Subject: Crop-spraying drone for our dealers

Hello,

We make crop-protection equipment and sell it through regional dealers. Their customers are spraying contractors with small, steep or wet fields that a tractor can't enter. We want a battery-powered multi-rotor spraying drone that two people can run from one van. We expect to sell 200 a year.

It must carry 22 L (22 kg) of liquid, fly for 14 minutes from a full tank, and spray that tank empty within the flight. The nozzles must not drip once spraying stops. If one motor fails with the tank full, there must be enough thrust left to come down level. A full-tank touchdown at 0.8 m/s must leave the landing gear straight.

Ready to fly, it may measure 3 m over the propellers. It may stand 750 mm high, working or packed. It must pack down by hand to pass a 1.25 m wide van opening; the propellers may come off for this if no tools are needed. With batteries but no liquid, it may weigh 28 kg. The filler needs a clear opening of at least 85 mm.

It runs at 44.4 V from packs that our dealers already charge: 22.2 V, 30 Ah, 120 x 217 x 65 mm, 3.6 kg each. Expect sun, dust, crop chemicals and rinsing with a hose. A dealer must be able to exchange a damaged arm with hand tools.

We aim at a build cost of €4,500 without batteries, and €60,000 for all tooling. We have machining, sheet metal, welding and electronics assembly in house. Outside we use foundries, forges, extruders, composite shops, plastics and rubber moulders, tube benders, printers, heat treaters and coaters.

Regards,
Product manager

The designer's answer:

**1. What the rotors must lift**

My mass budget for the aircraft with two packs is 21.8 kg. In aluminium I expect nearer 25 kg, still under the 28 kg limit, so I size for 47 kg with liquid. Hover then takes 47 x 9.81 / 6 = 77 N from each of six rotors.

Four large rotors would need fewer parts, but losing one leaves no balanced set. With six, the rotor opposite a failed one is throttled back and four carry 461 / 4 = 115 N each. I therefore set the peak at 150 N. Eight would also work, but two more motors, controllers and arms go against the cost aim.

**2. Propeller size comes from span and van**

I take 32 inch propellers on a 925 mm radius. The aircraft measures 1,850 + 814 = 2,664 mm over the tips, with 111 mm between neighbouring discs. A 36 inch propeller with the same gap needs about 1,025 mm radius. That makes 2,964 mm over the tips, only 36 mm inside the limit. With the same outer arm, the packed aircraft would also measure about 1,300 mm across opposite arms, and pass the van opening only when turned.

The motor gives 100 rpm/V, or 0.095 N m per ampere. Hover needs about 3.1 N m at 2,650 rpm against 3.4 N m rated. Peak needs 6 N m, or 63 A, against the controller's 80 A. The aluminium motor base and bell carry a bought winding and magnet ring. Two 6901 bearings take the thrust.

**3. Arms that fold down**

Folding up would put the motors about a metre high. Folding sideways along the hexagon would lay a 473 mm outer arm onto the next hinge, 452 mm away. So the arms fold down.

The arm axes are 580 mm high, with pivots 31 mm lower and 452 mm from the centre. A folded motor axis is at 549 - 473 = 76 mm, so the 98 mm bell clears the floor by 27 mm. With propellers off, the width is 2 x (452 + 99) = 1,102 mm.

Thrust puts 150 x 0.473 = 71 N m on the hinge. With the pivot below the tube, this presses the upper faces together with 1.1 to 1.3 kN, 64 to 54 mm above the pivot. The latch therefore carries only the arm's weight and landing shocks. Disc springs press on phenolic flanges to slow a falling arm, at an estimated 3.3 N m. Two nested pairs would be compressed only 0.4 mm, so 0.1 mm of wear would take a quarter of their force, and a dropping arm could then crush a hand. I therefore stack five pairs end to end on a 50 mm pivot screw. They are 8.5 mm high when free and 7.5 mm when fitted, so the same wear takes a tenth. Before release the brake must pass a wear test, both dry and wet with spray.

**4. Aluminium instead of laminate**

Laminate throughout would save an estimated 3 kg, but moulded roots and rolled tubes cost more at 1,200 arms a year. A 40 x 1 mm aluminium tube, 390 mm long, weighs 129 g. A carbon tube with a 1.5 mm wall would weigh about 110 g. The cost aim decides for aluminium, and the 28 kg limit keeps it thin.

- **Outer tube:** 60,500 N mm at the sleeve mouth / 1,165 mm³ = 52 MPa.
- **Root:** an A356 casting with 1.6 mm walls. At its round neck, 98,400 / 1,782 = 55 MPa.
- **Centre:** two 2 mm 7075 plates, 45 mm apart, clamp each root with eight M5 screws.

**5. Tank, packs and legs as one undercarriage**

The tank hangs under the centre, where emptying it shifts the balance least. Blow moulding would suit a larger series; at 200 a year, rotational moulding keeps the tooling cheap. The wall is 2.6 mm HDPE. Its only openings are the filler and the outlet; 22 fixing sockets are moulded blind. The filler ring leaves a 96 mm opening.

Four M6 bolts clamp through metal sleeves to two rails, each welded between the legs of one landing hoop. The packs lie in a tray on the tank, near the centre, and slide in from the sides.

**6. Spraying under the rotors**

A separate boom would need its own folding. Instead, one nozzle hangs on a stalk 92 mm inboard of each rotor, in its downwash. Six tips at 0.33 L/min give 1.98 L/min at 3 bar, so 22 L takes 11 minutes.

A diaphragm valve at each tip is designed to open at 0.45 bar and shut at 0.3 bar. The tank's head is 0.025 bar at most, so it cannot keep a valve open.

**7. No hose joint beside the power board**

Two packs in series hold 2 x 22.2 x 30 = 1,332 Wh. Power falls from 5,800 W full to 2,200 W empty, so 14 minutes takes about 4,000 x 0.23 = 920 Wh. All drives at peak draw 378 A, below each pack's 400 A fuse. The keyed battery plugs carry 250 A, or 500 A for 30 s.

The power board lies between the plates; the six-way liquid manifold hangs below them. The hoses cross the electrics' bay, but none has a joint in it. Each arm carries two power leads, a signal lead and an 8 mm hose. Two loose turns in the outer tube pay out about 35 mm when the arm folds. The compass stands 100 mm from the centre, away from the main leads.

**8. Propellers that come off by hand**

Each propeller is pinned and bonded to a cap with an M8 stud. Clockwise rotors have left-hand threads and the others right-hand, so the drive tightens all six and none fits a wrong motor. The controllers must never brake, as that could loosen them. One that fails may still brake its motor and throw the propeller off, so before any flight each cap needs a catch that locks it to the motor and opens by hand, at some cost and weight on every rotor. This need is missed: the model has no such catch. Its form has to be worked out, so that it locks at whatever angle the thread comes tight, bears the braking torque and the pull of the spin, and leaves the rotor balanced.

**Making**

- Plates, battery tray and canopy lugs: laser-cut, with bends where needed.
- Hinge halves, latches, motor mounts, clamps and leg sockets: milled 7075. Their slots and pockets are open to a cutter.
- Motor bases and bells: turned, then milled. Bearing seats are finished in one chucking.
- Roots: investment-cast over a long core, then milled on the plate bands and spigot.
- Arm tubes, stalks and rails: sawn and drilled in jigs.
- Hoops: bent soft, welded to the rails, then aged and coated.
- Canopy: vacuum-formed ASA with draft, then trimmed.
- Nozzle bodies and caps: injection-moulded, with threads cut afterwards to keep the moulds simple.
- Bought: propellers, motor kits, controllers, bearings, pump, flow meter, fittings, avionics and packs.

**Assembly and service**

1. Build the motors, pods and nozzles.
2. Bond and cross-bolt the hinge halves to roots and tubes, clamp the pods on, then pin the arms together.
3. Draw leads and hose through; connect them before closing pod and stalk.
4. Fit tray, pump, meter and filler to the tank, then bolt it to the hoops.
5. Fit manifold, board and arms to the lower plate, then add the undercarriage.
6. Plug in the arms and close the bay with the upper plate.
7. Fit avionics, canopy, packs and, last, propellers.

To exchange an arm, the dealer removes the canopy and upper plate, then the arm's screws, plugs and hose. On four of the six arms a landing hoop covers one lower screw, so the dealer must first disconnect the packs, pump, flow meter and the manifold's feed hose, undo the 16 leg-socket screws and lift the centre off the undercarriage.

**Check against the brief**

- 22 L: nominal; to be tested by filling the first tank.
- 14 minutes at 44.4 V: 69% of the packs' energy by calculation; to be tested.
- Packs: met for size and voltage; two of the given size fit the tray and give 44.4 V in series. The buyer must still say whether the dealers' packs have this plug, a 400 A fuse and a 378 A peak; if not, the sockets or the packs must change.
- Tank emptied in flight: 11 minutes at the tips' rating; to be tested.
- No dripping: to be tested.
- One motor out: met for thrust, 115 N against 150 N. That takes about 4.6 N m, above the 3.4 N m rating, so the motors' heat during the descent is to be tested, as is control. Keeping the propeller on when a failed controller brakes its motor: missed, as section 8 explains.
- Touchdown at 0.8 m/s: estimated limit 0.9 m/s; to be tested by dropping.
- Over propellers: met, 2,664 mm against 3,000 mm.
- Height: met, 669 mm working and 666 mm packed, against 750 mm.
- Van opening: met, 1,102 mm with propellers off, against 1,250 mm. Left on, they make it about 1.27 m wide at its narrowest, which is too much, with the lowest blade only 10 mm off the floor.
- Mass: estimated 25 kg, or 12.5 kg for each of two people to lift; to be tested by weighing.
- Filler: met, 96 mm against 85 mm.
- Sun, dust, chemicals and rinsing: to be tested.
- Arm exchange: met with hand tools, though opening the centre makes it slow.
- Build cost and tooling: not costed; both must be added up against €4,500 and €60,000 before release. Aluminium arms, the formed canopy and the rotationally moulded tank serve them.

design.py (build123d, millimetres) builds the pieces and their assembly, and ends with product, the parts list, where each made piece names the folder of its shop programs. Its other words: bodies: what moves as one, the first standing still; joins: how the copies of a body hold; joints: a tree, each at 0 in the pose drawn; stops: copies that meet at the end of a range; springs: their two ends; cables: drawn only; order: each copy with the way it comes from, and how far; show: about six seconds of the product at work; carries: the load of its use; yearly: how many are made in a year; spec: the ratings, loads, sizes and flows of such a product; drives: what moves each axis; tools: tool points with their payload; balances: it walks, flies, swims or balances; tolerances: datums, sizes and fits that matter, by piece. Part 1 of 4:

FILE: design.py
"""Six-rotor folding crop sprayer with a 22 litre tank."""
import functools
import math

from build123d import *


# ---- Layout. Heights on an arm are counted from its axis.
ARMS = 6
ARM_Z = 580
FOLD_R = 452
ROTOR_R = 925
BLADE_ANGLES = (95, 151, 30, 85, 150, 30)
FOLD_ANGLE, BLADE_TILT = 90, 5.5  # folded propellers lap like shingles at this tilt, or are spun off
M2_CLEAR, M3_CLEAR, M4_CLEAR, M5_CLEAR, M6_CLEAR = 2.4, 3.4, 4.5, 5.5, 6.6
BOND = 0.1  # play of a glued seat
LEAD = 0.5  # lead-in chamfer

# ---- Centre frame
PLATE_T, BAY_H = 2, 45
LOWER_FLAT, UPPER_FLAT, KEY_HOLE_D = 167, 147, 5  # both plates bridge the gaps between the roots; the canopy's lugs pass the upper one
TAB_R, TAB_W = 194, 81
ROOT_SCREW_R, ROOT_SCREW_Y = (137, 180), 34
PLATE_WINDOW_R, PLATE_WINDOW, TAB_WINDOW = 70, (48, 30), (28, 50)  # each root covers the windows in its two tabs
SIGNAL_HOLE_R, WIRE_HOLE_D = 108, 12
DECK_HOLES = [(113, 90), (90, 210)]  # radius and bearing of the ways up to the avionics
DROP_HOLE = (0, -142)  # the pump's lead leaves here
HOSE_WAY_R, HOSE_WAY_D = 69, 20  # each arm's hose comes up through the lower plate in one piece

TUBE_D = 40
ROOT_R = 125
ROOT_W, ROOT_H, ROOT_CORNER, ROOT_CROWN = 62, 44, 7, 0.6
ROOT_BOX, ROOT_FLARE = 80, 64
ROOT_WALL = 1.6  # 55 MPa in the neck at peak thrust
ROOT_BAND, ROOT_EAR_H = 10, 11.5  # the plates clamp two bands on each face, which end in tapped ears
COLLAR_R, COLLAR_L, COLLAR_T, COLLAR_PINCH = 197, 8, 3, 0.1

# ---- Folding joint, from the joint face
SLEEVE_D, SLEEVE_L, SEAT_L, WAY_D, MOUTH_CHAMFER = 45, 70, 55, 35, 0.8
TUBE_SEAT_D = TUBE_D + BOND
SLEEVE_GROOVE = (61, 1.5, 0.6)  # from, width, depth
CROSS_BOLT_X, SPOT_D, SPOT_L, SPOT_Y = 50, 10, 8.5, 21.9
CROSS_HOLE_D = 4.1  # reamed: the cross bolt clocks each glued seat within 0.3 degrees
PIVOT_Z, PIVOT_D, PIVOT_L, LUG_R, HEEL = -31, 6, 50, 6.8, 7
FORK_W, TONGUE_W, LUG_L, LUG_TOE = 40, 22, 18, 6
STOP_TOE, STOP_W, STOP_CORNER = 14, 8, 1.5  # the tongue's toe, down from the pivot; folded, it lands under the fork
LUG_FILLET, SLEEVE_FILLET, SLOT_TOP, SLOT_CORNER = 5.5, 8.5, -19, 3.2
BUSH_D, BUSH_L, BUSH_FLANGE = 8, 9, (12, 1)
THRUST_L, SLOT_PLAY = 8, 0.3
BRAKE_SPRINGS = (12.5, 6.2, 7.5)  # 8.5 high when free, so that wear takes little of their force; their 1,200 N on the two bush flanges brake the fold with 3.3 N m
LATCH_Z, CATCH_X, LATCH_X, PIN_D = 28, -16, 11, 4
PIN_SEAT_D, HOOK_PLAY = PIN_D - 0.02, 0.05  # an m6 dowel is 0.02 to 0.03 tight in its reamed seat; the two pivots add 0.1 to the hook's play
EAR_W, EAR_TOP, LATCH_W, LATCH_PLAY = 22, 33, 12, 0.4
CATCH_EAR_L, LATCH_EAR_L, FORK_FLOOR, LATCH_FLOOR = 22, 28, 23, 23.5
LATCH_TOP, LATCH_NOSE, LATCH_TAIL, TAIL_Z, THROAT_R = 37, -24, 30, 29, 3
LATCH_ANGLE, HOOK_Z, NOSE_RAMP = 16.5, 25, 35
SPRING_X, SPRING_POCKET, SPRING_Z = 22, 7, (21.5, 34)
LATCH_SPRING = dict(wire=0.6, outer=6, active_coils=6, free_length=17, fitted_length=SPRING_Z[1] - SPRING_Z[0])

# ---- Motor pod, from the rotor's axis
POD_R, POD_NOSE, NOSE_W = 45, -68, 46
POD_Z, DECK_Z, DECK_T, POD_WALL = -19, 20, 2.6, 1.6
PLINTH_D, PLINTH_H, PLINTH_T, PLINTH_WALL = 54, 4, 3.2, 2  # the motor stands on this, and draws its air through the gap round it
ROOM_NOSE_W, CHEEK = 34, ((-20, 0), (POD_NOSE, 9))  # the cheeks are bevelled: place and depth at each end
CLAMP_X, CLAMP_L, CLAMP_W, CLAMP_GAP = -92, 46, 58, 1
CLAMP_SCREWS = [(x, y) for x in (-13, 13) for y in (-25.3, 25.3)]
SHELL_EAR, CLAMP_EAR, EAR_FILLET, EAR_GAP, SEAT_SPOT_D = 4, 6.5, 5.2, 5, 6
NOSE_HOLE_D, PHASE_X, PHASE_D, PHASE_HOLE_D = 26, -36, 12, 14
COVER_LOBES, LOBE_R = [(38, 0, 0), (-35, 26, 112), (-35, -26, 248)], 4.5  # place and bearing
COVER_T, COVER_FLOOR, COVER_INSET, COVER_EDGE, COVER_THREAD_L = 8, 1.5, 0.5, 4, 11
DRAIN_X, DRAIN_D = -56, 3
ESC, ESC_PLUG_Z = (54, 40, 23), 7
TUBE_WALL = 1
TUBE_R = FOLD_R + SLEEVE_L - SEAT_L
TUBE_L = ROTOR_R + POD_NOSE - TUBE_R
HOSE_HOLE_D, HOSE_BUSH_Z, HOSE_BUSH_D, HOSE_BUSH_L = 12, -17.5, 12.8, 14.2

# ---- Motor, from its seat
BEARING_BORE, BEARING_OD, BEARING_W, BEARING_LAND = 12, 24, 6, (15.8, 21)  # 6901, with C3 play
BEARING_SEAT_D = BEARING_OD - 0.015  # a light press fit for the 6901's outer rings
BASE_D, BASE_T, PILOT_D, PILOT_L, HUB_TOP, LIP_T = 92, 1.5, 30, 2, 25, 1.5
PILOT_SEAT_D = PILOT_D + 0.1
STATOR_D, STATOR_BORE, STATOR_Z, STATOR_H, SLOTS, COIL_END = 83, 56, 4.5, 18, 36, 2.2
WELL_D, WELL_Z, MOTOR_PCD, BASE_VENTS = 51, 7, 42, 12
RING_D, RING_BORE, RING_Z, POLES, MAGNET_BORE = 96, 91, (3, 26), 42, 84
BELL_D, BELL_TOP, BELL_T, BELL_BORE, BELL_SPIGOT, BELL_BOSS_D = 98, 33, 2.2, 87, 3, 32
WINDOWS, WINDOW_Z, WINDOW_H, WINDOW_CUTTER, WINDOW_AT = 14, 27.2, 3.5, 20, 51.5
SHAFT_HEAD, SHAFT_END, SHAFT_THREAD_L, SHAFT_RELIEF = (16, 2), -1.8, 13, (11.4, 2)  # the grinding wheel runs out in the relief
UPPER_BEARING_Z = HUB_TOP - LIP_T - BEARING_W
SPACER_Z = BEARING_W - PILOT_L
SPACER_L = UPPER_BEARING_Z - SPACER_Z
ADAPTOR_D, ADAPTOR_H, HUB_PCD, STUD_D, STUD_L, STUD_THREAD = 34, 11, 24, 10, 24.2, (8, 1.25)
DRIVE_PIN_L, DRIVE_PIN_SEAT = 10, 3.5  # two pins key each cap to its propeller
PROP_HUB_D, PROP_HUB_H, HUB_CAP_D, HUB_CAP_T = 40, 16, 42, 5
# Blade of the 32 x 11 inch propeller: radius, leading edge, trailing edge, thickness, pitch angle, rise
BLADE = [(12, 15, -15, 14, 0, 0), (28, 16, -16, 12.5, 6, 0), (50, 19, -22, 9.5, 16, 0), (85, 27, -31, 8, 20, -1), (115, 31, -38, 7.5, 19, -1),
         (145, 34, -40, 7, 17, 0), (190, 36, -35, 6.2, 14, 1), (240, 37, -28, 5.4, 11, 3), (290, 36, -21, 4.6, 9, 5), (340, 33, -14, 3.8, 8, 6),
         (375, 30, -11, 3, 7, 7), (395, 27, -9, 2.4, 7, 7.5), (403, 21, -8, 1.8, 6, 7.5), (407, 10, -7, 1.2, 6, 7.5)]

# ---- Nozzle. The body is drawn from its valve's axis
BLOCK, BLOCK_Z = (36, 22), -42
STALK_FLARE_D, STALK_D, STALK_WALL, STALK_BORE, STALK_THREAD = 20, 16, 1, 9, (14, 1, 10)
STALK_TOP, STALK_SCREW_Z, STALK_PLUG_L, VALVE_Z = -74, -82, 18, -216
NOZZLE_D, NOZZLE_TOP, NOZZLE_PLUG_L, NOZZLE_END = 16, 16, 20, -36
NOZZLE_SCREW_Z, NOZZLE_PILOT, NOZZLE_RIB = 20.5, (1.8, 4), (4.4, 3.6)  # the ribs' width, and the gap between them
CAP_THREAD, VALVE_THREAD = (20, 1.5, 12), (24, 1.5, 12)
SEAT_X, SEAT_D, SEAT_BORE, CHAMBER_D, CHAMBER_X = -27, 9, 5, 18, -6
DIAPHRAGM, PINCH, GASKET, SQUEEZE = (20.2, 1), 0.1, (15, 8, 2), 0.15  # each rubber, and what it gives on each face
VALVE_CAP_D, VALVE_NOSE_D, VALVE_CAP_L, PLUNGER_T, VALVE_LIFT, VALVE_VENT_D = 30, 15, 17, 2.5, 0.6, 2
NOZZLE_CAP_D, WING_SPAN, TIP_FLANGE, TIP_D = 26.5, 37, (15, 2.5), 10
VALVE_SPRING = dict(wire=0.6, outer=7, active_coils=5, free_length=16, fitted_length=11)  # 4.3 N: opens at 0.45 bar and shuts at 0.3

# ---- Canopy, from the arms' axes
CANOPY_WALL, CANOPY_EDGE, CANOPY_DRAFT = 1.7, 5, 3
SKIRT_Z, SKIRT_FLAT, SHOULDER_Z, SHOULDER_LEAN = -37, 173, 31, 18
BOSS_R, BOSS_W, BOSS_Z = 205, 92, 34
WING_Z, WING_ARCH, WING_Y = 53, 900, 130
CROWN_Z, CROWN_DOME, CROWN_Y, CROWN_EDGE_Z, CROWN_FOOT = 86, 1200, -32, 75, 28
CROWN_SIDES = [(0, 332, 466, 34), (-159, 2, 285, 28), (159, 2, 285, 28), (-60, -45, 208, 14), (60, -45, 208, 14)]  # centre, radius at the edge, lean
NOTCH_W, NOTCH_Z = ROOT_W + 2 * COLLAR_T - 0.8, ROOT_H / 2 + COLLAR_T - 0.4
CANOPY_SCREW_R, CANOPY_LUG = 158, (26, 18, 20, 1.5)  # width, foot, leg, sheet

# ---- Landing gear
HOOP_D, HOOP_WALL, HOOP_BEND = 20, 1.5, 60  # aged after welding: a full aircraft lands at 0.9 m/s without a set
HOOP_X, HOOP_Z, HOOP_LEAN = 99, 533, 23
HOOP_TOP_Y, HOOP_FOOT_Y, HOOP_END_Y = 193, 382, 52
HOOP_H = (HOOP_Z - HOOP_D / 2) / math.cos(math.radians(HOOP_LEAN))
LEG_RAKE = math.degrees(math.atan2(HOOP_FOOT_Y - HOOP_TOP_Y, HOOP_H))
RAIL_D, RAIL_WALL, RAIL_DOWN = 18, 2, 269
RAIL_Y = HOOP_TOP_Y + RAIL_DOWN * math.tan(math.radians(LEG_RAKE))
SOCKET_Y, SOCKET_L, SOCKET_W, SOCKET_FOOT, SOCKET_CORNER = 74, 28, 25, (44, 6), 7
SOCKET_SLIT, SOCKET_PLAY = 2.5, 0.1  # the cross bolt draws the slit socket shut on the hoop
SOCKET_SCREWS = [(x, y) for x in (-17, 17) for y in (-8, 8)]

# ---- Tank, from the floor
TANK_WALL, TANK_EDGE, RIDGE_BLEND = 2.6, 10, 4
TANK_TOP, TANK_FLOOR = 437, 229
TANK_SIDE, TANK_SIDE_LEAN = (217, 300), 16
TANK_END, TANK_END_LEAN, SUMP_SLOPE = (228, 300), 27, 34
TANK_CORNER, TANK_CORNER_TURN, TANK_CORNER_LEANS = (212, 138, 323), 53, (19, -24)
RIDGE_WALL_Y, RIDGE_CREST_Y, RIDGE_LEAN, RIDGE_X = -76, -116, 42, 108
RIDGE_Z, RIDGE_FOOT, RIDGE_TURN, RIDGE_END_LEAN = 469, 432, 38, 45
RIB_H, RIB_W, RIB_FLANK, RIB_BACK_Y = 4, 14, 35, -94  # the rib over the middle of the ridge: height, width of its crest, slope of its flanks
TANK_BOLT_Y, POCKET_W, POCKET_X, POCKET_Z, POCKET_EDGE = 72, 36, 170, 322, 6
TANK_SLEEVE_D, TANK_SLEEVE_L, SLEEVE_STEM, SLEEVE_GRIP = 12, 18, (9, 2.5), 0.08  # two meet in each moulded bolt hole and trap its waist
FILLER_Y, FILLER_Z, FILLER_TILT = -285, 472, 35
NECK_D, NECK_THREAD, NECK_MOUTH, NECK_BORE, NECK_L, NECK_KNEE = 114, (114, 3, 19), 101, 96, 146, 40
NECK_BLEND = 4
FILLER_D, FILLER_H, FILLER_T, FILLER_RIBS, FILLER_SEAL = 122, 21, 3, 36, (115.4, 98, 4)
SEAL_GROOVE = (115.6, 4.5)  # keeps the seal behind the cap's thread: diameter and width
VENT_UP, VENT_D = 36, 8
FRONT_NUTS = [(97, 404), (59, 426)]  # across and high
RIDGE_NUT = (84, 450)
INSERT_D, INSERT_L, INSERT_PITCH = 8, 10, 2  # self-tapping, since the rotational mould holds no inserts
INSERT_SOCKET, INSERT_BLEND = (7, 11), 1.5  # moulded blind: the wall runs on behind each insert
OUTLET_Y, OUTLET_D, OUTLET_FLANGE = -50, 24, (40, 6)
PUMP_S, PUMP_AXIS, PUMP_L, PUMP_W = -24, 32, 123, 50  # from the front edge down the slope
PUMP_FEET = [(x, s) for x in (-40, 40) for s in (42, 92)]
PUMP_PORT_S = 36
METER_Y, METER_X, METER_FEET = 40, 18, 17
ANCHOR_X, ANCHOR_Y, ANCHOR_PITCH, ANCHOR, STRAP_W, STRAP_T = 158, 16, 62, (76, 12, 3), 25, 0.8

# ---- Electrics and plumbing
BATTERY, BUFFER = (120, 217, 65), (15, 15, 10)  # each pack slides in from its side, up to two buffers: diameter, height, stud
TRAY_Y, TRAY_W, TRAY_T, TRAY_H, TRAY_PLAY = 44.5, 256, 1.2, 20, 2
TRAY_SCREW_PITCH, TRAY_WINDOW, TRAY_SLOT, TRAY_BAR = (115, 160), (98, 140), (27, 3), 7
TRAY_CORNERS = (5, 10, 1)  # of flanges, windows and slots
BATTERY_PAD, BATTERY_PAD_Y = (100, 16, 6), 97  # on these a pack clears the strap's anchors
BATTERY_X, TRAY_L = (BATTERY[0] + BUFFER[0]) / 2, BATTERY[1] + 2 * TRAY_PLAY
BATTERY_Z = TRAY_T + BATTERY_PAD[2]
BATTERY_TOP = BATTERY_Z + BATTERY[2]
BOARD_FLAT, BOARD_T, BOARD_SCREW_R, BOARD_SCREW_ANGLES = 60, 2, 60, (30, 150, 210, 330)
BOARD_SPACER = (6, BAY_H / 2, 3, 7)  # diameter, length, thread, its depth
ARM_SOCKET_R, SMALL_SOCKET_AT = 36, {"pump": (0, -48, 270), "avionics": (0, 48, 90)}
FEED_PADS, FEED_HOLE_D = {"plus": (-14, -10), "minus": (14, -10)}, 7.2  # this way round, the feed's field opposes that of the outlets at the compass
BATTERY_SOCKET_AT, BATTERY_SOCKET, BATTERY_SOCKET_PITCH, BATTERY_SOCKET_H = [(19, -110), (-19, -110)], (30, 14), 42, 17
BATTERY_KEY = (3, 2)  # a rib in one side of the socket, so a pack plugs in one way only: width and height
MANIFOLD_AF, MANIFOLD_H, PORT_THREAD, MANIFOLD_SCREW_R = 40, 18, (10, 1), 18  # it hangs under the lower plate, outside the electrics' bay
LAMP_AT = (0, 136)
PAD = (40, 30, 2)
CONTROLLER = (72, 46, 17)
AVIONICS_R, COMPASS_R = 84, 100  # the satellite receiver holds the compass, and stands at the rear, away from the main leads
AVIONICS = {"Bus hub": (270, (44, 56, 14)), "Power module": (90, (38, 54, 15)), "Radio": (150, (52, 56, 20)), "Satellite receiver": (30, (52, 52, 14))}

LOWER_Z = ARM_Z - BAY_H / 2 - PLATE_T
UPPER_Z = ARM_Z + BAY_H / 2
MOTOR_Z = DECK_Z + PLINTH_H
BOTTOM = (Align.CENTER, Align.CENTER, Align.MIN)
TOP = (Align.CENTER, Align.CENTER, Align.MAX)


def tan(degrees):
    return math.tan(math.radians(degrees))


def polar(radius, degrees):
    return radius * math.cos(math.radians(degrees)), radius * math.sin(math.radians(degrees))


def bolt_circle(diameter, count, start=0):
    return [polar(diameter / 2, start + 360 * k / count) for k in range(count)]


def facing(bearing, rise):
    """A unit vector by its bearing from +x and its angle over the level."""
    level, up = polar(1, rise)
    return Vector(*polar(level, bearing), up)


def revolved(profile):
    """A solid of revolution about z from its half section, as (radius, z)."""
    with BuildPart() as part:
        with BuildSketch(Plane.XZ):
            Polygon(*profile, align=None)
        revolve(axis=Axis.Z)
    return part.part


def ring(outside, bore, length):
    """Half section of a plain ring that stands on z = 0."""
    return [(bore / 2, 0), (outside / 2, 0), (outside / 2, length), (bore / 2, length)]


def faceted(facets, inset):
    """The convex body behind a set of planes (point, outward normal), each moved in by inset."""
    with BuildPart() as part:
        Box(1200, 1200, 1600)
        for point, normal in facets:
            split(bisect_by=Plane(Vector(point) - Vector(normal) * inset, z_dir=normal), keep=Keep.BOTTOM)
    return part.part


def mirrored(facets, flip):
    """The planes and their mirror images; flip is (-1, 1, 1) for x and (1, -1, 1) for y."""
    images = [tuple(Vector(*(a * b for a, b in zip(v, flip))) for v in facet) for facet in facets]
    return facets + [image for image, facet in zip(images, facets) if (image[1] - Vector(facet[1])).length > 0.01]


# ================================================================ Centre frame
BETWEEN_ARMS = [30 + 60 * k for k in range(ARMS)]
ROOT_SCREWS = [(r, side * ROOT_SCREW_Y) for r in ROOT_SCREW_R for side in (-1, 1)]
ROOT_HOLES = [tuple(Vector(r, y).rotate(Axis.Z, 60 * k))[:2] for k in range(ARMS) for r, y in ROOT_SCREWS]
HOSE_WAYS = bolt_circle(2 * HOSE_WAY_R, ARMS)
SOCKET_SPOTS = [(sx * HOOP_X, sy * SOCKET_Y) for sx in (1, -1) for sy in (sx, -sx)]
SOCKET_HOLES = [(x + u, y + v) for x, y in SOCKET_SPOTS for u, v in SOCKET_SCREWS]
CANOPY_HOLES = [polar(CANOPY_SCREW_R, a) for a in BETWEEN_ARMS]
BOARD_HOLES = [polar(BOARD_SCREW_R, a) for a in BOARD_SCREW_ANGLES]
BELLY_HOLES = [DROP_HOLE, polar(*DECK_HOLES[1])]
LEAD_HOLES = bolt_circle(2 * SIGNAL_HOLE_R, ARMS) + [polar(*hole) for hole in DECK_HOLES]
MANIFOLD_HOLES = bolt_circle(2 * MANIFOLD_SCREW_R, 3, 90)
BATTERY_SOCKET_HOLES = [(x, y + s * BATTERY_SOCKET_PITCH / 2) for x, y in BATTERY_SOCKET_AT for s in (-1, 1)]


def star(flat, corner):
    """A centre plate's blank: a hexagon with a tab along each arm, lightened between the root's bands."""
    with BuildSketch() as sketch:
        RegularPolygon(flat, ARMS, major_radius=False)
        with PolarLocations(TAB_R / 2, ARMS):
            Rectangle(TAB_R, TAB_W)
        fillet(sketch.vertices(), corner)
        with PolarLocations(sum(ROOT_SCREW_R) / 2, ARMS):
            RectangleRounded(*TAB_WINDOW, 8, mode=Mode.SUBTRACT)
    return sketch.sketch


def make_lower_plate():
    with BuildPart() as plate:
        extrude(star(LOWER_FLAT, 6), PLATE_T)
        with BuildSketch():
            with Locations(ROOT_HOLES):
                Circle(M5_CLEAR / 2)
            with Locations(SOCKET_HOLES):
                Circle(M4_CLEAR / 2)
            with Locations(CANOPY_HOLES + BOARD_HOLES + MANIFOLD_HOLES + BATTERY_SOCKET_HOLES):
                Circle(M3_CLEAR / 2)
            with Locations(HOSE_WAYS):
                Circle(HOSE_WAY_D / 2)
            with Locations(BELLY_HOLES):
                Circle(WIRE_HOLE_D / 2)
            with Locations(BATTERY_SOCKET_AT):
                SlotOverall(*BATTERY_SOCKET, rotation=90)
        extrude(amount=PLATE_T, mode=Mode.SUBTRACT)
    return plate.part


def make_upper_plate():
    with BuildPart() as plate:
        extrude(star(UPPER_FLAT, 8), PLATE_T)
        with BuildSketch():
            with Locations(ROOT_HOLES):
                Circle(M5_CLEAR / 2)
            with PolarLocations(PLATE_WINDOW_R, ARMS):
                RectangleRounded(*PLATE_WINDOW, 10)
            with Locations(LEAD_HOLES):
                Circle(WIRE_HOLE_D / 2)
            with Locations(SOCKET_HOLES):  # a key reaches the leg sockets' screws through these
                Circle(KEY_HOLE_D / 2)
        extrude(amount=PLATE_T, mode=Mode.SUBTRACT)
    return plate.part


def post(diameter, length, thread, depth):
    """A round post with a tapped hole in each end."""
    with BuildPart() as part:
        Cylinder(diameter / 2, length, align=BOTTOM)
        chamfer(part.edges().filter_by(GeomType.CIRCLE), LEAD)
        for z, align in ((0, BOTTOM), (length, TOP)):
            with Locations((0, 0, z)):
                Cylinder(thread / 2, depth, align=align, mode=Mode.SUBTRACT)
    return part.part


def make_board_spacer():
    return post(*BOARD_SPACER)


# ================================================================ Arm
def root_section(x, blend, inset, round_d):
    """Section of the root at x: blend 0 is the crowned box, moved in by inset, and 1 the round tube."""
    w, h, r = ROOT_W / 2 - inset, ROOT_H / 2 - inset, ROOT_CORNER - inset / 2
    side = w - ROOT_CROWN
    quarter = [((w, 0), 0), ((side, h - r), 22), ((side - r + polar(r, 45)[0], h - r + polar(r, 45)[1]), 45), ((side - r, h), 68), ((0, h), 90)]
    quarter = [Vector(*box).add((Vector(*polar(round_d / 2, a)) - Vector(*box)) * blend) for box, a in quarter]
    half = [(p.X, p.Y) for p in quarter] + [(-p.X, p.Y) for p in quarter[-2:0:-1]]
    points = [Vector(x, s * y, s * z) for s in (1, -1) for y, z in half]
    edges = []
    for k in range(1, len(points), 2):
        a, b, c = (points[(k + i) % len(points)] for i in range(3))
        edges.append(Edge.make_line(a, c) if (b - a).cross(c - a).length < 1e-6 else Edge.make_three_point_arc(a, b, c))
    return Face(Wire(edges))


def root_flare(inset, round_d):
    """The blend from box to tube."""
    steps = [k / 8 for k in range(9)]
    with BuildPart() as flare:
        loft([root_section(ROOT_BOX + ROOT_FLARE * t, t * t * (3 - 2 * t), inset, round_d) for t in steps])
    return flare.part


ROOT_L = TUBE_R - 2 * (SLEEVE_L - SEAT_L) - ROOT_R


ROOT_NECK = ROOT_BOX + ROOT_FLARE
ROOT_EARS = [(r - ROOT_R, y) for r, y in ROOT_SCREWS]
ROOT_BOLT_X = FOLD_R - CROSS_BOLT_X - ROOT_R


@functools.cache
def root_body(inset):
    """Box, flare and tube as a solid, its walls moved in by inset."""
    with BuildPart() as body:
        extrude(root_section(0, 0, inset, TUBE_D), ROOT_BOX, dir=(1, 0, 0))
        add(root_flare(inset, TUBE_D - 2 * inset))
        with Locations(Plane.YZ.offset(ROOT_NECK)):
            Cylinder(TUBE_D / 2 - inset, ROOT_L - ROOT_NECK, align=BOTTOM)
    return body.part


def root_bands(stock=0):
    """The bands that the plates lie on, with stock on their faces."""
    with BuildPart() as bands:
        for side in (1, -1):
            with BuildSketch(Plane.XY.offset(side * (BAY_H / 2 - ROOT_EAR_H))):
                with Locations([(r - ROOT_R, 0) for r in ROOT_SCREW_R]):
                    SlotCenterToCenter(2 * ROOT_SCREW_Y, ROOT_BAND, rotation=90)
            extrude(amount=side * (ROOT_EAR_H + stock))
    return bands.part


def make_arm_root():
    with BuildPart() as root:
        add(root_body(0))
        chamfer(root.edges().sort_by(Axis.X)[-1], LEAD)
        add(root_bands())
        add(root_body(ROOT_WALL), mode=Mode.SUBTRACT)
        with Locations(ROOT_EARS):
            Cylinder(5 / 2, BAY_H, mode=Mode.SUBTRACT)
        with Locations(Location((ROOT_BOLT_X, 0, 0), (90, 0, 0))):
            Cylinder(CROSS_HOLE_D / 2, 2 * TUBE_D, mode=Mode.SUBTRACT)
    return root.part


def make_arm_collar():
    with BuildPart() as collar:
        extrude(root_section(0, 0, -COLLAR_T, 0), COLLAR_L, dir=(1, 0, 0))
        extrude(root_section(0, 0, COLLAR_PINCH, 0), COLLAR_L, dir=(1, 0, 0), mode=Mode.SUBTRACT)
    return collar.part


FORK_FOOT = [(LUG_TOE, PIVOT_Z - HEEL), (2, PIVOT_Z - HEEL), (0, PIVOT_Z - LUG_R)]
TONGUE_FOOT = [(STOP_W - HEEL, PIVOT_Z - STOP_TOE), (-HEEL, PIVOT_Z - STOP_TOE), (-HEEL, PIVOT_Z - 4), (-LUG_R, PIVOT_Z)]
STOP_Z = PIVOT_Z + HEEL
FORK_SLOT = TONGUE_W + 3 * BUSH_FLANGE[1] + SLOT_PLAY
SLOT_Y = -(BUSH_FLANGE[1] + SLOT_PLAY) / 2  # the thrust sleeve's flange lies on this side


def lug_outline(foot):
    """Side view of a hinge half whose sleeve runs toward +x: joint face, pivot boss, gusset and the lug's foot."""
    gusset = -SLEEVE_D / 2 - 3
    with BuildSketch() as sketch:
        with BuildLine():
            Polyline((0, PIVOT_Z), (0, EAR_TOP), (SLEEVE_L, EAR_TOP), (SLEEVE_L, gusset), (LUG_L, gusset), *foot, (0, PIVOT_Z))
        make_face()
        with Locations((0, PIVOT_Z)):
            Circle(LUG_R)
        fillet(sketch.vertices().sort_by_distance((0, PIVOT_Z + LUG_R, 0))[0], LUG_FILLET)
        if foot is TONGUE_FOOT:
            fillet(sketch.vertices().group_by(Axis.Y)[0], STOP_CORNER)
    return sketch.sketch


def sleeve_with(width, height):
    """End view of the sleeve with a lug that stands out to that height."""
    with BuildSketch() as sketch:
        Circle(SLEEVE_D / 2)
        with Locations((0, height / 2)):
            Rectangle(width, abs(height))
        fillet([v for v in sketch.vertices() if abs(abs(v.X) - width / 2) < 0.01 and abs(v.Y) < SLEEVE_D / 2], SLEEVE_FILLET)
    return Plane.YZ * sketch.sketch


def hinge_half(lug_width, foot, ear_length, floor):
    """What the two halves share: sleeve, tube seat, pivot lug, latch ears and cross bolt hole."""
    low, (groove, groove_width, groove_depth) = foot[0][1], SLEEVE_GROOVE
    with BuildPart() as half:
        with BuildSketch(Plane.YZ):
            Circle(SLEEVE_D / 2)
        extrude(amount=SLEEVE_L)
        chamfer(half.edges().sort_by(Axis.X)[-1], MOUTH_CHAMFER)
        with BuildSketch(Plane.YZ.offset(groove)):
            Circle(SLEEVE_D / 2)
            Circle(SLEEVE_D / 2 - groove_depth, mode=Mode.SUBTRACT)
        extrude(amount=groove_width, mode=Mode.SUBTRACT)
        extrude(sleeve_with(lug_width, low), LUG_L, dir=(1, 0, 0))
        extrude(sleeve_with(EAR_W, EAR_TOP), ear_length, dir=(1, 0, 0))
        Box(HEEL, lug_width, -low, align=(Align.MAX, Align.CENTER, Align.MAX))
        extrude(Plane.XZ * lug_outline(foot), SLEEVE_D, both=True, mode=Mode.INTERSECT)
        with Locations((0, 0, floor)):
            Box(2 * SLEEVE_L, LATCH_W + LATCH_PLAY, EAR_TOP, align=BOTTOM, mode=Mode.SUBTRACT)
        with BuildSketch(Plane.XY):
            seat, mouth = TUBE_SEAT_D / 2, SLEEVE_L - SEAT_L
            Polygon((-HEEL, 0), (SLEEVE_L, 0), (SLEEVE_L, seat + LEAD), (SLEEVE_L - LEAD, seat), (mouth, seat), (mouth, WAY_D / 2),
                    (MOUTH_CHAMFER, WAY_D / 2), (0, WAY_D / 2 + MOUTH_CHAMFER), (-HEEL, WAY_D / 2 + MOUTH_CHAMFER), align=None)  # the leads bend over this lip
        revolve(axis=Axis.X, mode=Mode.SUBTRACT)
        with Locations(Location((CROSS_BOLT_X, 0, 0), (90, 0, 0))):
            Cylinder(CROSS_HOLE_D / 2, 2 * SLEEVE_D, mode=Mode.SUBTRACT)
        with BuildSketch():  # flats for the cross bolt's head and nut
            with Locations([(CROSS_BOLT_X, side * (SPOT_Y + SPOT_D / 2)) for side in (1, -1)]):
                SlotCenterToCenter(SPOT_L, SPOT_D)
        extrude(amount=SLEEVE_D, both=True, mode=Mode.SUBTRACT)
    return half.part


def make_hinge_fork():
    with BuildPart() as fork:
        add(hinge_half(FORK_W, FORK_FOOT, CATCH_EAR_L, FORK_FLOOR))
        with BuildSketch(Plane.YZ.offset(HEEL)):
            with Locations((SLOT_Y, SLOT_TOP - 20)):
                RectangleRounded(FORK_SLOT, 40, SLOT_CORNER)
        extrude(amount=-2 * HEEL - 1, mode=Mode.SUBTRACT)
        with Locations((0, SLOT_Y, STOP_Z)):  # the tongue's toe stops on the roof of this slot
            Box(2 * SLEEVE_L, FORK_SLOT, 2 * STOP_TOE, align=TOP, mode=Mode.SUBTRACT)
        with Locations(Plane((0, 0, PIVOT_Z), z_dir=(0, -1, 0))):
            Cylinder(BUSH_D / 2, FORK_W, align=BOTTOM, mode=Mode.SUBTRACT)
        with BuildSketch(Plane.XZ):
            with Locations((0, PIVOT_Z)):
                Circle(PIVOT_D / 2)
            with Locations((-CATCH_X, LATCH_Z)):
                Circle(PIN_SEAT_D / 2)
        extrude(amount=SLEEVE_D, both=True, mode=Mode.SUBTRACT)
    return fork.part


def make_hinge_tongue():
    with BuildPart() as tongue:
        add(hinge_half(TONGUE_W, TONGUE_FOOT, LATCH_EAR_L, LATCH_FLOOR))
        with BuildSketch(Plane.XZ):
            with Locations((0, PIVOT_Z)):
                Circle(BUSH_D / 2)
            with Locations((LATCH_X, LATCH_Z)):
                Circle(PIN_SEAT_D / 2)
        extrude(amount=SLEEVE_D, both=True, mode=Mode.SUBTRACT)
        with Locations((SPRING_X, 0, SPRING_Z[0])):
            Cylinder(SPRING_POCKET / 2, 3, align=BOTTOM, mode=Mode.SUBTRACT)
    return tongue.part


def flanged_bush(outside, bore, length):
    """Half section of a bush that hangs from its flange."""
    flange, thick = BUSH_FLANGE
    return [(bore / 2, thick), (flange / 2, thick), (flange / 2, 0), (outside / 2, 0), (outside / 2, 0.3 - length), (outside / 2 - 0.3, -length), (bore / 2, -length)]


PIVOT_BUSH = flanged_bush(BUSH_D + 0.05, PIVOT_D + 0.08, BUSH_L)
THRUST_SLEEVE = flanged_bush(BUSH_D - 0.04, PIVOT_D + 0.03, THRUST_L)


def make_pivot_bush():
    return revolved(PIVOT_BUSH)  # runs dry, as bearing and brake lining; its soft press leaves under 30 MPa in the lug


def make_thrust_sleeve():
    return revolved(THRUST_SLEEVE)  # slides in the fork's cheek and passes the disc springs' force on to the tongue


def make_latch():
    hook = CATCH_X - PIN_D / 2 - HOOK_PLAY
    nose = HOOK_Z + (hook - 1 - LATCH_NOSE) * tan(NOSE_RAMP)
    with BuildPart() as latch:
        with BuildSketch() as side:
            Polygon((LATCH_NOSE, LATCH_TOP), (LATCH_NOSE, nose), (hook - 1, HOOK_Z), (hook + 2 * THROAT_R, HOOK_Z), (1, LATCH_FLOOR), (6, LATCH_FLOOR),
                    (13, LATCH_FLOOR + 0.7), (17, TAIL_Z), (LATCH_TAIL, TAIL_Z), (LATCH_TAIL, LATCH_TOP), align=None)
            fillet(side.vertices().group_by(Axis.Y)[-1], 2)
            fillet(side.vertices().sort_by_distance((17, TAIL_Z, 0))[0], 3)
            with Locations((hook + THROAT_R, LATCH_Z - 5)):
                SlotCenterToCenter(10, 2 * THROAT_R, rotation=90, mode=Mode.SUBTRACT)
            with Locations((LATCH_X, LATCH_Z)):
                Circle(PIN_D / 2 + 0.05, mode=Mode.SUBTRACT)
        extrude(amount=LATCH_W / 2, both=True)
        with Locations(Plane((SPRING_X, SPRING_Z[1], 0), z_dir=(0, -1, 0))):
            Cylinder(SPRING_POCKET / 2, 8, align=BOTTOM, mode=Mode.SUBTRACT)
    return latch.part


def coil(spring):
    return revolved(ring(spring["outer"], spring["outer"] - 2 * spring["wire"], spring["fitted_length"]))


def make_latch_spring():
    return coil(LATCH_SPRING)


TUBE_BOLT_X, TUBE_HOSE_X = FOLD_R + CROSS_BOLT_X - TUBE_R, ROTOR_R + CLAMP_X - TUBE_R


def make_arm_tube():
    with BuildPart() as tube:
        with BuildSketch(Plane.YZ):
            Circle(TUBE_D / 2)
            Circle(TUBE_D / 2 - TUBE_WALL, mode=Mode.SUBTRACT)
        extrude(amount=TUBE_L)
        with Locations(Location((TUBE_BOLT_X, 0, 0), (90, 0, 0))):
            Cylinder(CROSS_HOLE_D / 2, 2 * TUBE_D, mode=Mode.SUBTRACT)
        with Locations((TUBE_HOSE_X, 0, 0)):
            Cylinder(HOSE_HOLE_D / 2, TUBE_D, align=TOP, mode=Mode.SUBTRACT)
    return tube.part


HOSE_BUSH_STEP = -TUBE_D / 2 - HOSE_BUSH_Z
HOSE_BUSH = [(4.7, -HOSE_BUSH_L), (HOSE_BUSH_D / 2, -HOSE_BUSH_L), (HOSE_BUSH_D / 2, HOSE_BUSH_STEP), (HOSE_HOLE_D / 2 - 0.05, HOSE_BUSH_STEP), (HOSE_HOLE_D / 2 - 0.05, -0.3),
             (HOSE_HOLE_D / 2 - 0.35, 0), (5.2, 0), (4.7, -1.5)]


def make_hose_bush():
    return revolved(HOSE_BUSH)  # shut in between the tube and the stalk's neck, it guards the hose and clocks the pod


# ================================================================ Motor pod
COVER_HOLES = [(x, y) for x, y, _ in COVER_LOBES]
SHELL_HOLES = [(CLAMP_X + x, y) for x, y in CLAMP_SCREWS]
MOTOR_HOLES = bolt_circle(MOTOR_PCD, 4, 45)
HUB_HOLES, DRIVE_PINS = bolt_circle(HUB_PCD, 4, 45), bolt_circle(HUB_PCD, 2)


def flank_bearing(width):
    """Where a straight flank from a nose of that width touches the pod's circle."""
    return math.degrees(math.atan2(width / 2, POD_NOSE) - math.acos(POD_R / math.hypot(POD_NOSE, width / 2)))


def teardrop(inset, width=NOSE_W, corner=0):
    """Plan of the pod: a circle that runs out in two tangents to the flat nose."""
    touch = flank_bearing(width)
    x, y = polar(POD_R - inset, touch)
    nose = POD_NOSE + inset
    half = y + (x - nose) / tan(touch)
    with BuildSketch() as sketch:
        with BuildLine():
            ThreePointArc((x, -y), (POD_R - inset, 0), (x, y))
            Polyline((x, y), (nose, half), (nose, -half), (x, -y))
        make_face()
        if corner:
            fillet(sketch.vertices().group_by(Axis.X)[0], corner)
    return sketch.sketch


def pod_room(inset):
    """Plan of the controller's room, with a lobe for each cover screw."""
    with BuildSketch() as sketch:
        add(teardrop(inset, ROOM_NOSE_W))
        for x, y, angle in COVER_LOBES:
            with Locations(Location((x, y), angle) * Pos(5, 0)):
                SlotCenterToCenter(10, 2 * LOBE_R, mode=Mode.SUBTRACT)
        offset(amount=-6.5)
        offset(amount=6.5)
    return sketch.sketch


def half_shell(ear, block=0):
    """End view of one half of the tube clamp, with its two ears and any block on its back."""
    with BuildSketch() as sketch:
        Circle(SLEEVE_D / 2)
        Rectangle(CLAMP_W, 2 * ear)
        if block:
            Rectangle(BLOCK[1], 2 * block)
        fillet([v for v in sketch.vertices() if v.Y > 1 and math.hypot(v.X, v.Y) < SLEEVE_D / 2 + 0.01], EAR_FILLET)
        Circle(TUBE_D / 2, mode=Mode.SUBTRACT)
        with Locations((0, CLAMP_GAP / 2)):
            Rectangle(2 * CLAMP_W, CLAMP_W, align=(Align.CENTER, Align.MAX), mode=Mode.SUBTRACT)
    return sketch.sketch


SHELL_END = CLAMP_X - CLAMP_L / 2


def cheek(side):
    """The 45 degree bevel that leads a flank into the tube: its upper edge on the deck, and its plane."""
    flank = flank_bearing(NOSE_W)
    ends = [Vector(x, side * (NOSE_W / 2 + (POD_NOSE - x) / tan(flank) - depth), DECK_Z) for x, depth in CHEEK]
    out = (ends[1] - ends[0]).cross(Vector(0, 0, side)).normalized()
    return ends, Plane(ends[0], z_dir=out + Vector(0, 0, 1))


def make_motor_mount():
    with BuildPart() as mount:
        extrude(Plane.XY.offset(POD_Z) * teardrop(0), DECK_Z - POD_Z)
        for side in (1, -1):
            split(bisect_by=cheek(side)[1], keep=Keep.BOTTOM)
        with Locations((0, 0, DECK_Z)):
            Cylinder(PLINTH_D / 2, PLINTH_H, align=BOTTOM)
        extrude(Plane.YZ.offset(SHELL_END) * half_shell(SHELL_EAR), POD_NOSE - SHELL_END, dir=(1, 0, 0))
        with BuildSketch():  # the ears stop short of the pod
            with Locations([(POD_NOSE - EAR_GAP + 10, side * (NOSE_W / 2 + 10)) for side in (1, -1)]):
                RectangleRounded(20, 20, 3.2)
            add(teardrop(0), mode=Mode.SUBTRACT)
        extrude(amount=DECK_Z, mode=Mode.SUBTRACT)
        with Locations([(x, y, SHELL_EAR) for x, y in SHELL_HOLES]):
            Cylinder(SEAT_SPOT_D / 2, 6, align=BOTTOM, mode=Mode.SUBTRACT)
        extrude(Plane.XY.offset(POD_Z) * pod_room(POD_WALL), DECK_Z - DECK_T - POD_Z, dir=(0, 0, 1), mode=Mode.SUBTRACT)
        Cylinder(PLINTH_D / 2 - PLINTH_WALL, MOTOR_Z - PLINTH_T, align=BOTTOM, mode=Mode.SUBTRACT)
        with Locations(Plane.YZ.offset(POD_NOSE)):
            Cylinder(NOSE_HOLE_D / 2, 10, align=BOTTOM, mode=Mode.SUBTRACT)
        with BuildSketch():
            Circle(BEARING_LAND[1] / 2)
            with Locations((PHASE_X, 0)):
                Circle(PHASE_HOLE_D / 2)
            with Locations(MOTOR_HOLES):
                Circle(M4_CLEAR / 2)
            with Locations(SHELL_HOLES):
                Circle(M3_CLEAR / 2)
        extrude(amount=MOTOR_Z, mode=Mode.SUBTRACT)
        with Locations((0, 0, MOTOR_Z)):  # centres the motor and holds its lower bearing in
            Cylinder(PILOT_SEAT_D / 2, PILOT_L, align=TOP, mode=Mode.SUBTRACT)
        with Locations([(x, y, POD_Z) for x, y in COVER_HOLES]):
            Cylinder(3 / 2, COVER_THREAD_L, align=BOTTOM, mode=Mode.SUBTRACT)
    return mount.part


def make_pod_cover():
    with BuildPart() as cover:  # the speed controller's heat sink
        extrude(teardrop(COVER_INSET, corner=5), COVER_T)
        fillet(cover.edges().group_by(Axis.Z)[0], COVER_EDGE)
        extrude(Plane.XY.offset(COVER_FLOOR) * pod_room(POD_WALL + 1), COVER_T, dir=(0, 0, 1), mode=Mode.SUBTRACT)
        with Locations(COVER_HOLES):
            Cylinder(M3_CLEAR / 2, COVER_T, align=BOTTOM, mode=Mode.SUBTRACT)
        with Locations((DRAIN_X, 0)):
            Cylinder(DRAIN_D / 2, COVER_T, align=BOTTOM, mode=Mode.SUBTRACT)
    return cover.part


BLOCK_FOOT, BLOCK_CHAMFER = SLEEVE_D / 2 + 1, 2


def make_nozzle_clamp():
    with BuildPart() as clamp:  # drawn hanging block upward
        extrude(Plane.YZ * half_shell(CLAMP_EAR, -BLOCK_Z), CLAMP_L / 2, both=True)
        with Locations([(side * (BLOCK[0] + 10) / 2, 0, BLOCK_FOOT) for side in (1, -1)]):
            Box(10, CLAMP_W, -BLOCK_Z, align=BOTTOM, mode=Mode.SUBTRACT)
        chamfer(clamp.edges().group_by(Axis.Z)[-1], BLOCK_CHAMFER)
        Cylinder(STALK_THREAD[0] / 2, -BLOCK_Z, align=BOTTOM, mode=Mode.SUBTRACT)
        with Locations(CLAMP_SCREWS):
            Cylinder(3 / 2, CLAMP_EAR + 2, align=BOTTOM, mode=Mode.SUBTRACT)
    return clamp.part


# ================================================================ Motor
MOTOR_BASE = [(BEARING_SEAT_D / 2 + 0.3, -PILOT_L), (PILOT_D / 2 - 0.3, -PILOT_L), (PILOT_D / 2, 0.3 - PILOT_L), (PILOT_D / 2, 0), (BASE_D / 2, 0), (BASE_D / 2, BASE_T),
              (STATOR_BORE / 2 + 1, BASE_T), (STATOR_BORE / 2 + 1, STATOR_Z), (STATOR_BORE / 2 - 0.02, STATOR_Z), (STATOR_BORE / 2 - 0.02, STATOR_Z + STATOR_H - LEAD),
              (STATOR_BORE / 2 - 0.02 - LEAD, STATOR_Z + STATOR_H), (PILOT_D / 2, STATOR_Z + STATOR_H), (PILOT_D / 2, HUB_TOP), (BEARING_LAND[1] / 2, HUB_TOP),
              (BEARING_LAND[1] / 2, HUB_TOP - LIP_T), (BEARING_SEAT_D / 2, HUB_TOP - LIP_T), (BEARING_SEAT_D / 2, 0.3 - PILOT_L)]
BASE_VENT_HOLES = bolt_circle(-2 * PHASE_X, BASE_VENTS)


def make_motor_base():
    with BuildPart() as base:
        add(revolved(MOTOR_BASE))
        with BuildSketch(Plane.XY.offset(WELL_Z)):
            Circle(WELL_D / 2)
            Circle(PILOT_D / 2, mode=Mode.SUBTRACT)
        extrude(amount=HUB_TOP, mode=Mode.SUBTRACT)
        with Locations(MOTOR_HOLES):
            Cylinder(4 / 2, WELL_Z, align=BOTTOM, mode=Mode.SUBTRACT)
        with Locations(BASE_VENT_HOLES):
            Cylinder(PHASE_D / 2, BASE_T, align=BOTTOM, mode=Mode.SUBTRACT)
    return base.part


BELL_SEAT, BELL_RIM = BEARING_BORE - 0.03, RING_Z[1] - BELL_SPIGOT
MOTOR_BELL = [(BELL_SEAT / 2, HUB_TOP - LIP_T), (BEARING_LAND[0] / 2, HUB_TOP - LIP_T), (BEARING_LAND[0] / 2, HUB_TOP + 1), (BELL_BOSS_D / 2, HUB_TOP + 1),
              (BELL_BOSS_D / 2, BELL_TOP - BELL_T), (BELL_BORE / 2, BELL_TOP - BELL_T), (BELL_BORE / 2, BELL_RIM), (RING_BORE / 2 - 0.33, BELL_RIM),
              (RING_BORE / 2 - 0.03, BELL_RIM + 0.3), (RING_BORE / 2 - 0.03, RING_Z[1]), (RING_D / 2, RING_Z[1]), (RING_D / 2, BELL_TOP - BELL_T), (BELL_D / 2, BELL_TOP - BELL_T),
              (BELL_D / 2, BELL_TOP - 0.8), (BELL_D / 2 - 0.8, BELL_TOP), (BELL_SEAT / 2 + 0.3, BELL_TOP), (BELL_SEAT / 2, BELL_TOP - 0.3)]


def make_motor_bell():
    with BuildPart() as bell:
        add(revolved(MOTOR_BELL))
        with BuildSketch(Plane.XY.offset(WINDOW_Z)):  # the posts between the windows work as a fan
            with PolarLocations(WINDOW_AT, WINDOWS):
                Circle(WINDOW_CUTTER / 2)
        extrude(amount=WINDOW_H, mode=Mode.SUBTRACT)
        with Locations(HUB_HOLES):
            Cylinder(3 / 2, BELL_TOP, align=BOTTOM, mode=Mode.SUBTRACT)
    return bell.part


def shaft_profile(stock=0.0):
    r, top = BEARING_BORE / 2 + stock, BELL_TOP + SHAFT_HEAD[1]
    return [(0, SHAFT_END), (BEARING_BORE / 2 - LEAD, SHAFT_END), (r, SHAFT_END + LEAD + stock), (r, BELL_TOP - SHAFT_RELIEF[1]),
            (SHAFT_RELIEF[0] / 2, BELL_TOP - SHAFT_RELIEF[1]), (SHAFT_RELIEF[0] / 2, BELL_TOP), (SHAFT_HEAD[0] / 2, BELL_TOP), (SHAFT_HEAD[0] / 2, top - 0.3), (SHAFT_HEAD[0] / 2 - 0.3, top), (0, top)]


def make_motor_shaft():
    with BuildPart() as shaft:
        add(revolved(shaft_profile()))
        with Locations((0, 0, SHAFT_END)):
            Cylinder(5 / 2, SHAFT_THREAD_L, align=BOTTOM, mode=Mode.SUBTRACT)
    return shaft.part


INNER_SPACER = ring(15, BEARING_BORE + 0.1, SPACER_L)
OUTER_SPACER = ring(BEARING_OD - 0.1, BEARING_LAND[1] + 0.5, SPACER_L)
SHAFT_WASHER = ring(15, M5_CLEAR, 2)


def make_inner_spacer():
    return revolved(INNER_SPACER)


def make_outer_spacer():
    return revolved(OUTER_SPACER)


def make_shaft_washer():
    return revolved(SHAFT_WASHER)


def make_stator():
    with BuildPart() as stator:
        with BuildSketch():
            Circle(STATOR_D / 2)
            Circle(STATOR_BORE / 2, mode=Mode.SUBTRACT)
            with PolarLocations(STATOR_D / 2 - 4, SLOTS, start_angle=180 / SLOTS):
                Rectangle(12, 1.2, mode=Mode.SUBTRACT)
        extrude(amount=STATOR_H)
        with BuildSketch(Plane.XY.offset(-COIL_END)):
            with PolarLocations(-PHASE_X, SLOTS):
                Rectangle(9, 4)
        extrude(amount=STATOR_H + 2 * COIL_END)
    return stator.part


def make_magnet_ring():
    with BuildPart() as rotor:
        add(revolved(ring(RING_D, RING_BORE, RING_Z[1] - RING_Z[0])))
        with BuildSketch(Plane.XY.offset(STATOR_Z - RING_Z[0])):
            with PolarLocations(MAGNET_BORE / 2 + 2, POLES):
                Rectangle(4, 5)
        extrude(amount=STATOR_H)
    return rotor.part


def make_bearing_outer():
    return revolved(ring(BEARING_OD, BEARING_LAND[0] + 0.4, BEARING_W))


def make_bearing_inner():
    return revolved(ring(BEARING_LAND[0], BEARING_BORE, BEARING_W))


ADAPTOR_SEAT, ADAPTOR_WEB = SHAFT_HEAD[1] + 0.2, 6
HUB_ADAPTOR = [(SHAFT_HEAD[0] / 2 + 0.35, 0), (ADAPTOR_D / 2, 0), (ADAPTOR_D / 2, ADAPTOR_H - LEAD), (ADAPTOR_D / 2 - LEAD, ADAPTOR_H), (STUD_THREAD[0] / 2, ADAPTOR_H),
               (STUD_THREAD[0] / 2, ADAPTOR_SEAT), (SHAFT_HEAD[0] / 2 + 0.05, ADAPTOR_SEAT), (SHAFT_HEAD[0] / 2 + 0.05, 0.3)]


def make_hub_adaptor():
    with BuildPart() as adaptor:
        add(revolved(HUB_ADAPTOR))
        with Locations([(x, y, ADAPTOR_H) for x, y in HUB_HOLES]):
            CounterBoreHole(M3_CLEAR / 2, 3, ADAPTOR_H - ADAPTOR_WEB)
    return adaptor.part


STUD_RELIEF = (6.2, -12, -14)  # diameter, from, to


def grooved(groove, before, after):
    """Half section of a groove, going up from one diameter to another."""
    d, top, bottom = groove
    return [(before / 2, bottom), (d / 2, bottom), (d / 2, top), (after / 2, top)]

HUB_CAP = [(0, -STUD_L), (STUD_THREAD[0] / 2 - 0.8, -STUD_L), (STUD_THREAD[0] / 2, 0.8 - STUD_L), *grooved(STUD_RELIEF, STUD_THREAD[0], STUD_D),
           (STUD_D / 2, 0), (HUB_CAP_D / 2, 0), (HUB_CAP_D / 2, HUB_CAP_T - 1), (HUB_CAP_D / 2 - 1, HUB_CAP_T), (0, HUB_CAP_T)]
DRIVE_HOLE_D = PIN_D + 0.1


def make_hub_cap():
    # Quick release: the cap is pinned and bonded to its propeller, whose blades are the wrench (20 N on each give 12 N m and 3.3 kN).
    # Clockwise rotors have left-hand threads in black cap and adaptor, the others right-hand: the drive tightens all six, and no propeller fits a wrong motor.
    with BuildPart() as cap:
        add(revolved(HUB_CAP))
        with Locations(DRIVE_PINS):
            Cylinder(DRIVE_HOLE_D / 2, DRIVE_PIN_SEAT, align=BOTTOM, mode=Mode.SUBTRACT)
    return cap.part


def aerofoil(radius, lead, trail, thickness, pitch, rise):
    """One section of a blade: nearly elliptic at the hub, a cambered aerofoil outboard."""
    wing = min(1, (radius - BLADE[0][0]) / 70)
    chord = lead - trail

    def skin(side):
        poles = [(0, 0, 0), (0, 0.67 - 0.24 * wing, 0), (1 - 0.67 * wing, 0.67 + 0.2 * wing, 0.08 * wing), (1, 0, 0)]  # along the chord, thickness, camber
        return [Vector(radius, lead - u * chord, PROP_HUB_H / 2 + rise + ((0.4 - u) * tan(pitch) + camber) * chord + side * (thickness * half + 0.35 * u)) for u, half, camber in poles]

    upper, lower = skin(1), skin(-1)
    return Face(Wire([Edge.make_bezier(*upper[::-1]), Edge.make_bezier(*lower), Edge.make_line(lower[-1], upper[-1])]))


@functools.cache
def make_propeller_ccw():
    with BuildPart() as blade:
        loft([aerofoil(*row) for row in BLADE])
    with BuildPart() as propeller:
        Cylinder(PROP_HUB_D / 2, PROP_HUB_H, align=BOTTOM)
        with PolarLocations(0, 2):
            add(blade.part)
        Cylinder(STUD_D / 2 + 0.05, PROP_HUB_H, align=BOTTOM, mode=Mode.SUBTRACT)
        with Locations([(x, y, PROP_HUB_H) for x, y in DRIVE_PINS]):
            Cylinder(DRIVE_HOLE_D / 2, DRIVE_PIN_L - DRIVE_PIN_SEAT + 0.5, align=TOP, mode=Mode.SUBTRACT)
    return propeller.part


def make_propeller_cw():
    return mirror(make_propeller_ccw(), Plane.XZ)


ESC_SOCKET = Location((-ESC[0] / 2, 0, ESC_PLUG_Z), (0, 0, 180))


def make_speed_controller():
    with BuildPart() as controller:
        with BuildSketch():
            RectangleRounded(*ESC[:2], 4)
        extrude(amount=ESC[2])
        extrude(ESC_SOCKET * keyed(XT90, 0.8), XT90[0] / 2, dir=(1, 0, 0), mode=Mode.SUBTRACT)
    return controller.part


# ================================================================ Nozzle
STALK_PLUG_D = STALK_D - 2 * STALK_WALL - BOND
STALK_RELIEF = (12.5, 2)
STALK_NECK_L = BLOCK_Z - STALK_TOP
STALK_NECK = [(STALK_BORE / 2, STALK_THREAD[2]), (STALK_THREAD[0] / 2 - 0.7, STALK_THREAD[2]), (STALK_THREAD[0] / 2, STALK_THREAD[2] - 0.7), (STALK_THREAD[0] / 2, STALK_RELIEF[1]),
              (STALK_RELIEF[0] / 2, STALK_RELIEF[1]), (STALK_RELIEF[0] / 2, 0), (STALK_FLARE_D / 2, 0), (STALK_FLARE_D / 2, -12), (STALK_D / 2, -STALK_NECK_L),
              (STALK_PLUG_D / 2, -STALK_NECK_L),
              (STALK_PLUG_D / 2, LEAD - STALK_NECK_L - STALK_PLUG_L), (STALK_PLUG_D / 2 - LEAD, -STALK_NECK_L - STALK_PLUG_L), (STALK_BORE / 2, -STALK_NECK_L - STALK_PLUG_L)]
STALK_L = STALK_TOP - VALVE_Z - NOZZLE_TOP
STALK_HOLES = [STALK_SCREW_Z - STALK_TOP, VALVE_Z + NOZZLE_SCREW_Z - STALK_TOP]


def make_stalk_neck():
    with BuildPart() as neck:
        add(revolved(STALK_NECK))
        with Locations(Location((0, 0, STALK_SCREW_Z - BLOCK_Z), (90, 0, 0))):
            Cylinder(2 / 2, STALK_D, mode=Mode.SUBTRACT)
    return neck.part


def make_stalk():
    with BuildPart() as stalk:
        Cylinder(STALK_D / 2, STALK_L, align=TOP)
        Cylinder(STALK_D / 2 - STALK_WALL, STALK_L, align=TOP, mode=Mode.SUBTRACT)
        with Locations([Location((0, 0, z), (90, 0, 0)) for z in STALK_HOLES]):
            Cylinder(M2_CLEAR / 2, 2 * STALK_D, mode=Mode.SUBTRACT)
    return stalk.part


VALVE_PLANE = Plane((0, 0, 0), x_dir=(0, 0, 1), z_dir=(-1, 0, 0))
NOZZLE_INLET_Z, BARB_THREAD = NOZZLE_TOP + NOZZLE_PLUG_L, (10, 1, 7)
BARB_FLOOR = NOZZLE_INLET_Z - BARB_THREAD[2] - 3.5
NOSE_L = 2.5  # each mouth stays under its cap's thread for this length


@functools.cache
def nozzle_outside():
    thread = NOZZLE_END + CAP_THREAD[2] + 6
    with BuildPart() as body:
        add(revolved([(0, NOZZLE_END), (CAP_THREAD[0] / 2 - 1, NOZZLE_END), (CAP_THREAD[0] / 2 - 1, NOZZLE_END + NOSE_L), (CAP_THREAD[0] / 2, NOZZLE_END + NOSE_L + 1),
                      (CAP_THREAD[0] / 2, thread), (NOZZLE_D / 2, thread + 4),
                      (NOZZLE_D / 2, NOZZLE_TOP), (STALK_PLUG_D / 2, NOZZLE_TOP), (STALK_PLUG_D / 2, NOZZLE_INLET_Z - LEAD), (STALK_PLUG_D / 2 - LEAD, NOZZLE_INLET_Z), (0, NOZZLE_INLET_Z)]))
        with Locations(VALVE_PLANE):
            add(revolved([(0, 3), (7.2, 3), (VALVE_THREAD[0] / 2, 6), (VALVE_THREAD[0] / 2, -SEAT_X - NOSE_L - 1), (VALVE_THREAD[0] / 2 - 1, -SEAT_X - NOSE_L),
                          (VALVE_THREAD[0] / 2 - 1, -SEAT_X), (0, -SEAT_X)]))
        with Locations([Plane((0, side * STALK_PLUG_D / 2, NOZZLE_SCREW_Z), z_dir=(0, -side, 0)) for side in (1, -1)]):  # two screws hold it in the stalk
            Cylinder(NOZZLE_PILOT[0] / 2, NOZZLE_PILOT[1], align=BOTTOM, mode=Mode.SUBTRACT)
    return body.part


@functools.cache
def nozzle_passages():
    """Inlet, outlet and valve room: the liquid fills the ring round the seat, lifts the diaphragm and leaves through the seat."""
    window = (SEAT_D + CHAMBER_D) / 4
    with BuildPart() as inlet:
        add(revolved([(0, window - 2.2), (4.1, window - 2.2), (4.45, NOZZLE_INLET_Z), (0, NOZZLE_INLET_Z)]))
        with BuildSketch(Plane.XY.offset(BARB_FLOOR)):  # a rib on each side takes a screw
            with GridLocations(0, NOZZLE_RIB[1] + 5, 1, 2):
                RectangleRounded(NOZZLE_RIB[0], 5, 1.5)
        extrude(amount=-BARB_FLOOR, taper=-0.6, mode=Mode.SUBTRACT)
    outlet = revolved([(0, NOZZLE_END), (6.1, NOZZLE_END), (5.8, NOZZLE_END + 18), (4.6, NOZZLE_END + 23), (4.3, 2.4), (3.7, 3), (0, 3)])
    with BuildPart() as valve:
        with Locations(VALVE_PLANE):
            add(revolved([(SEAT_D / 2, -SEAT_X), (SEAT_D / 2 + 0.25, -CHAMBER_X), (CHAMBER_D / 2 - 0.25, -CHAMBER_X), (CHAMBER_D / 2, -SEAT_X)]))
            Cone(SEAT_BORE / 2 - 0.35, SEAT_BORE / 2, -SEAT_X, align=BOTTOM)
            with Locations((window, 0)):
                Cone(1.7, 1.85, -CHAMBER_X, align=BOTTOM)
    return inlet.part, outlet, valve.part


def make_nozzle_body():
    with BuildPart() as body:
        add(nozzle_outside())
        for passage in nozzle_passages():
            add(passage, mode=Mode.SUBTRACT)
        with Locations((0, 0, NOZZLE_INLET_Z)):
            Cylinder(BARB_THREAD[0] / 2, BARB_THREAD[2] + 1.5, align=TOP, mode=Mode.SUBTRACT)
    return body.part


def ribbed(profile, count, radius, low, high, rib):
    """A turned shape with half-round grip ribs, which taper toward the top."""
    with BuildPart() as part:
        add(revolved(profile))
        with Locations((0, 0, low)):
            with PolarLocations(radius, count):
                Cone(rib, rib - (high - low) * tan(1.5), high - low, align=BOTTOM)
    return part.part


VALVE_CAP_SEAT = 2 * PINCH - DIAPHRAGM[1]  # each cap is screwed down on the body, which sets its rubber's squeeze
VALVE_CAP_RIM = VALVE_CAP_SEAT - VALVE_THREAD[2]
PLUNGER_Z, PLUNGER_D, PLUNGER_PAD_D = PINCH, 17, 11
VALVE_STEP = PLUNGER_Z + PLUNGER_T + VALVE_LIFT
VALVE_ROOF = PLUNGER_Z + PLUNGER_T + VALVE_SPRING["fitted_length"]
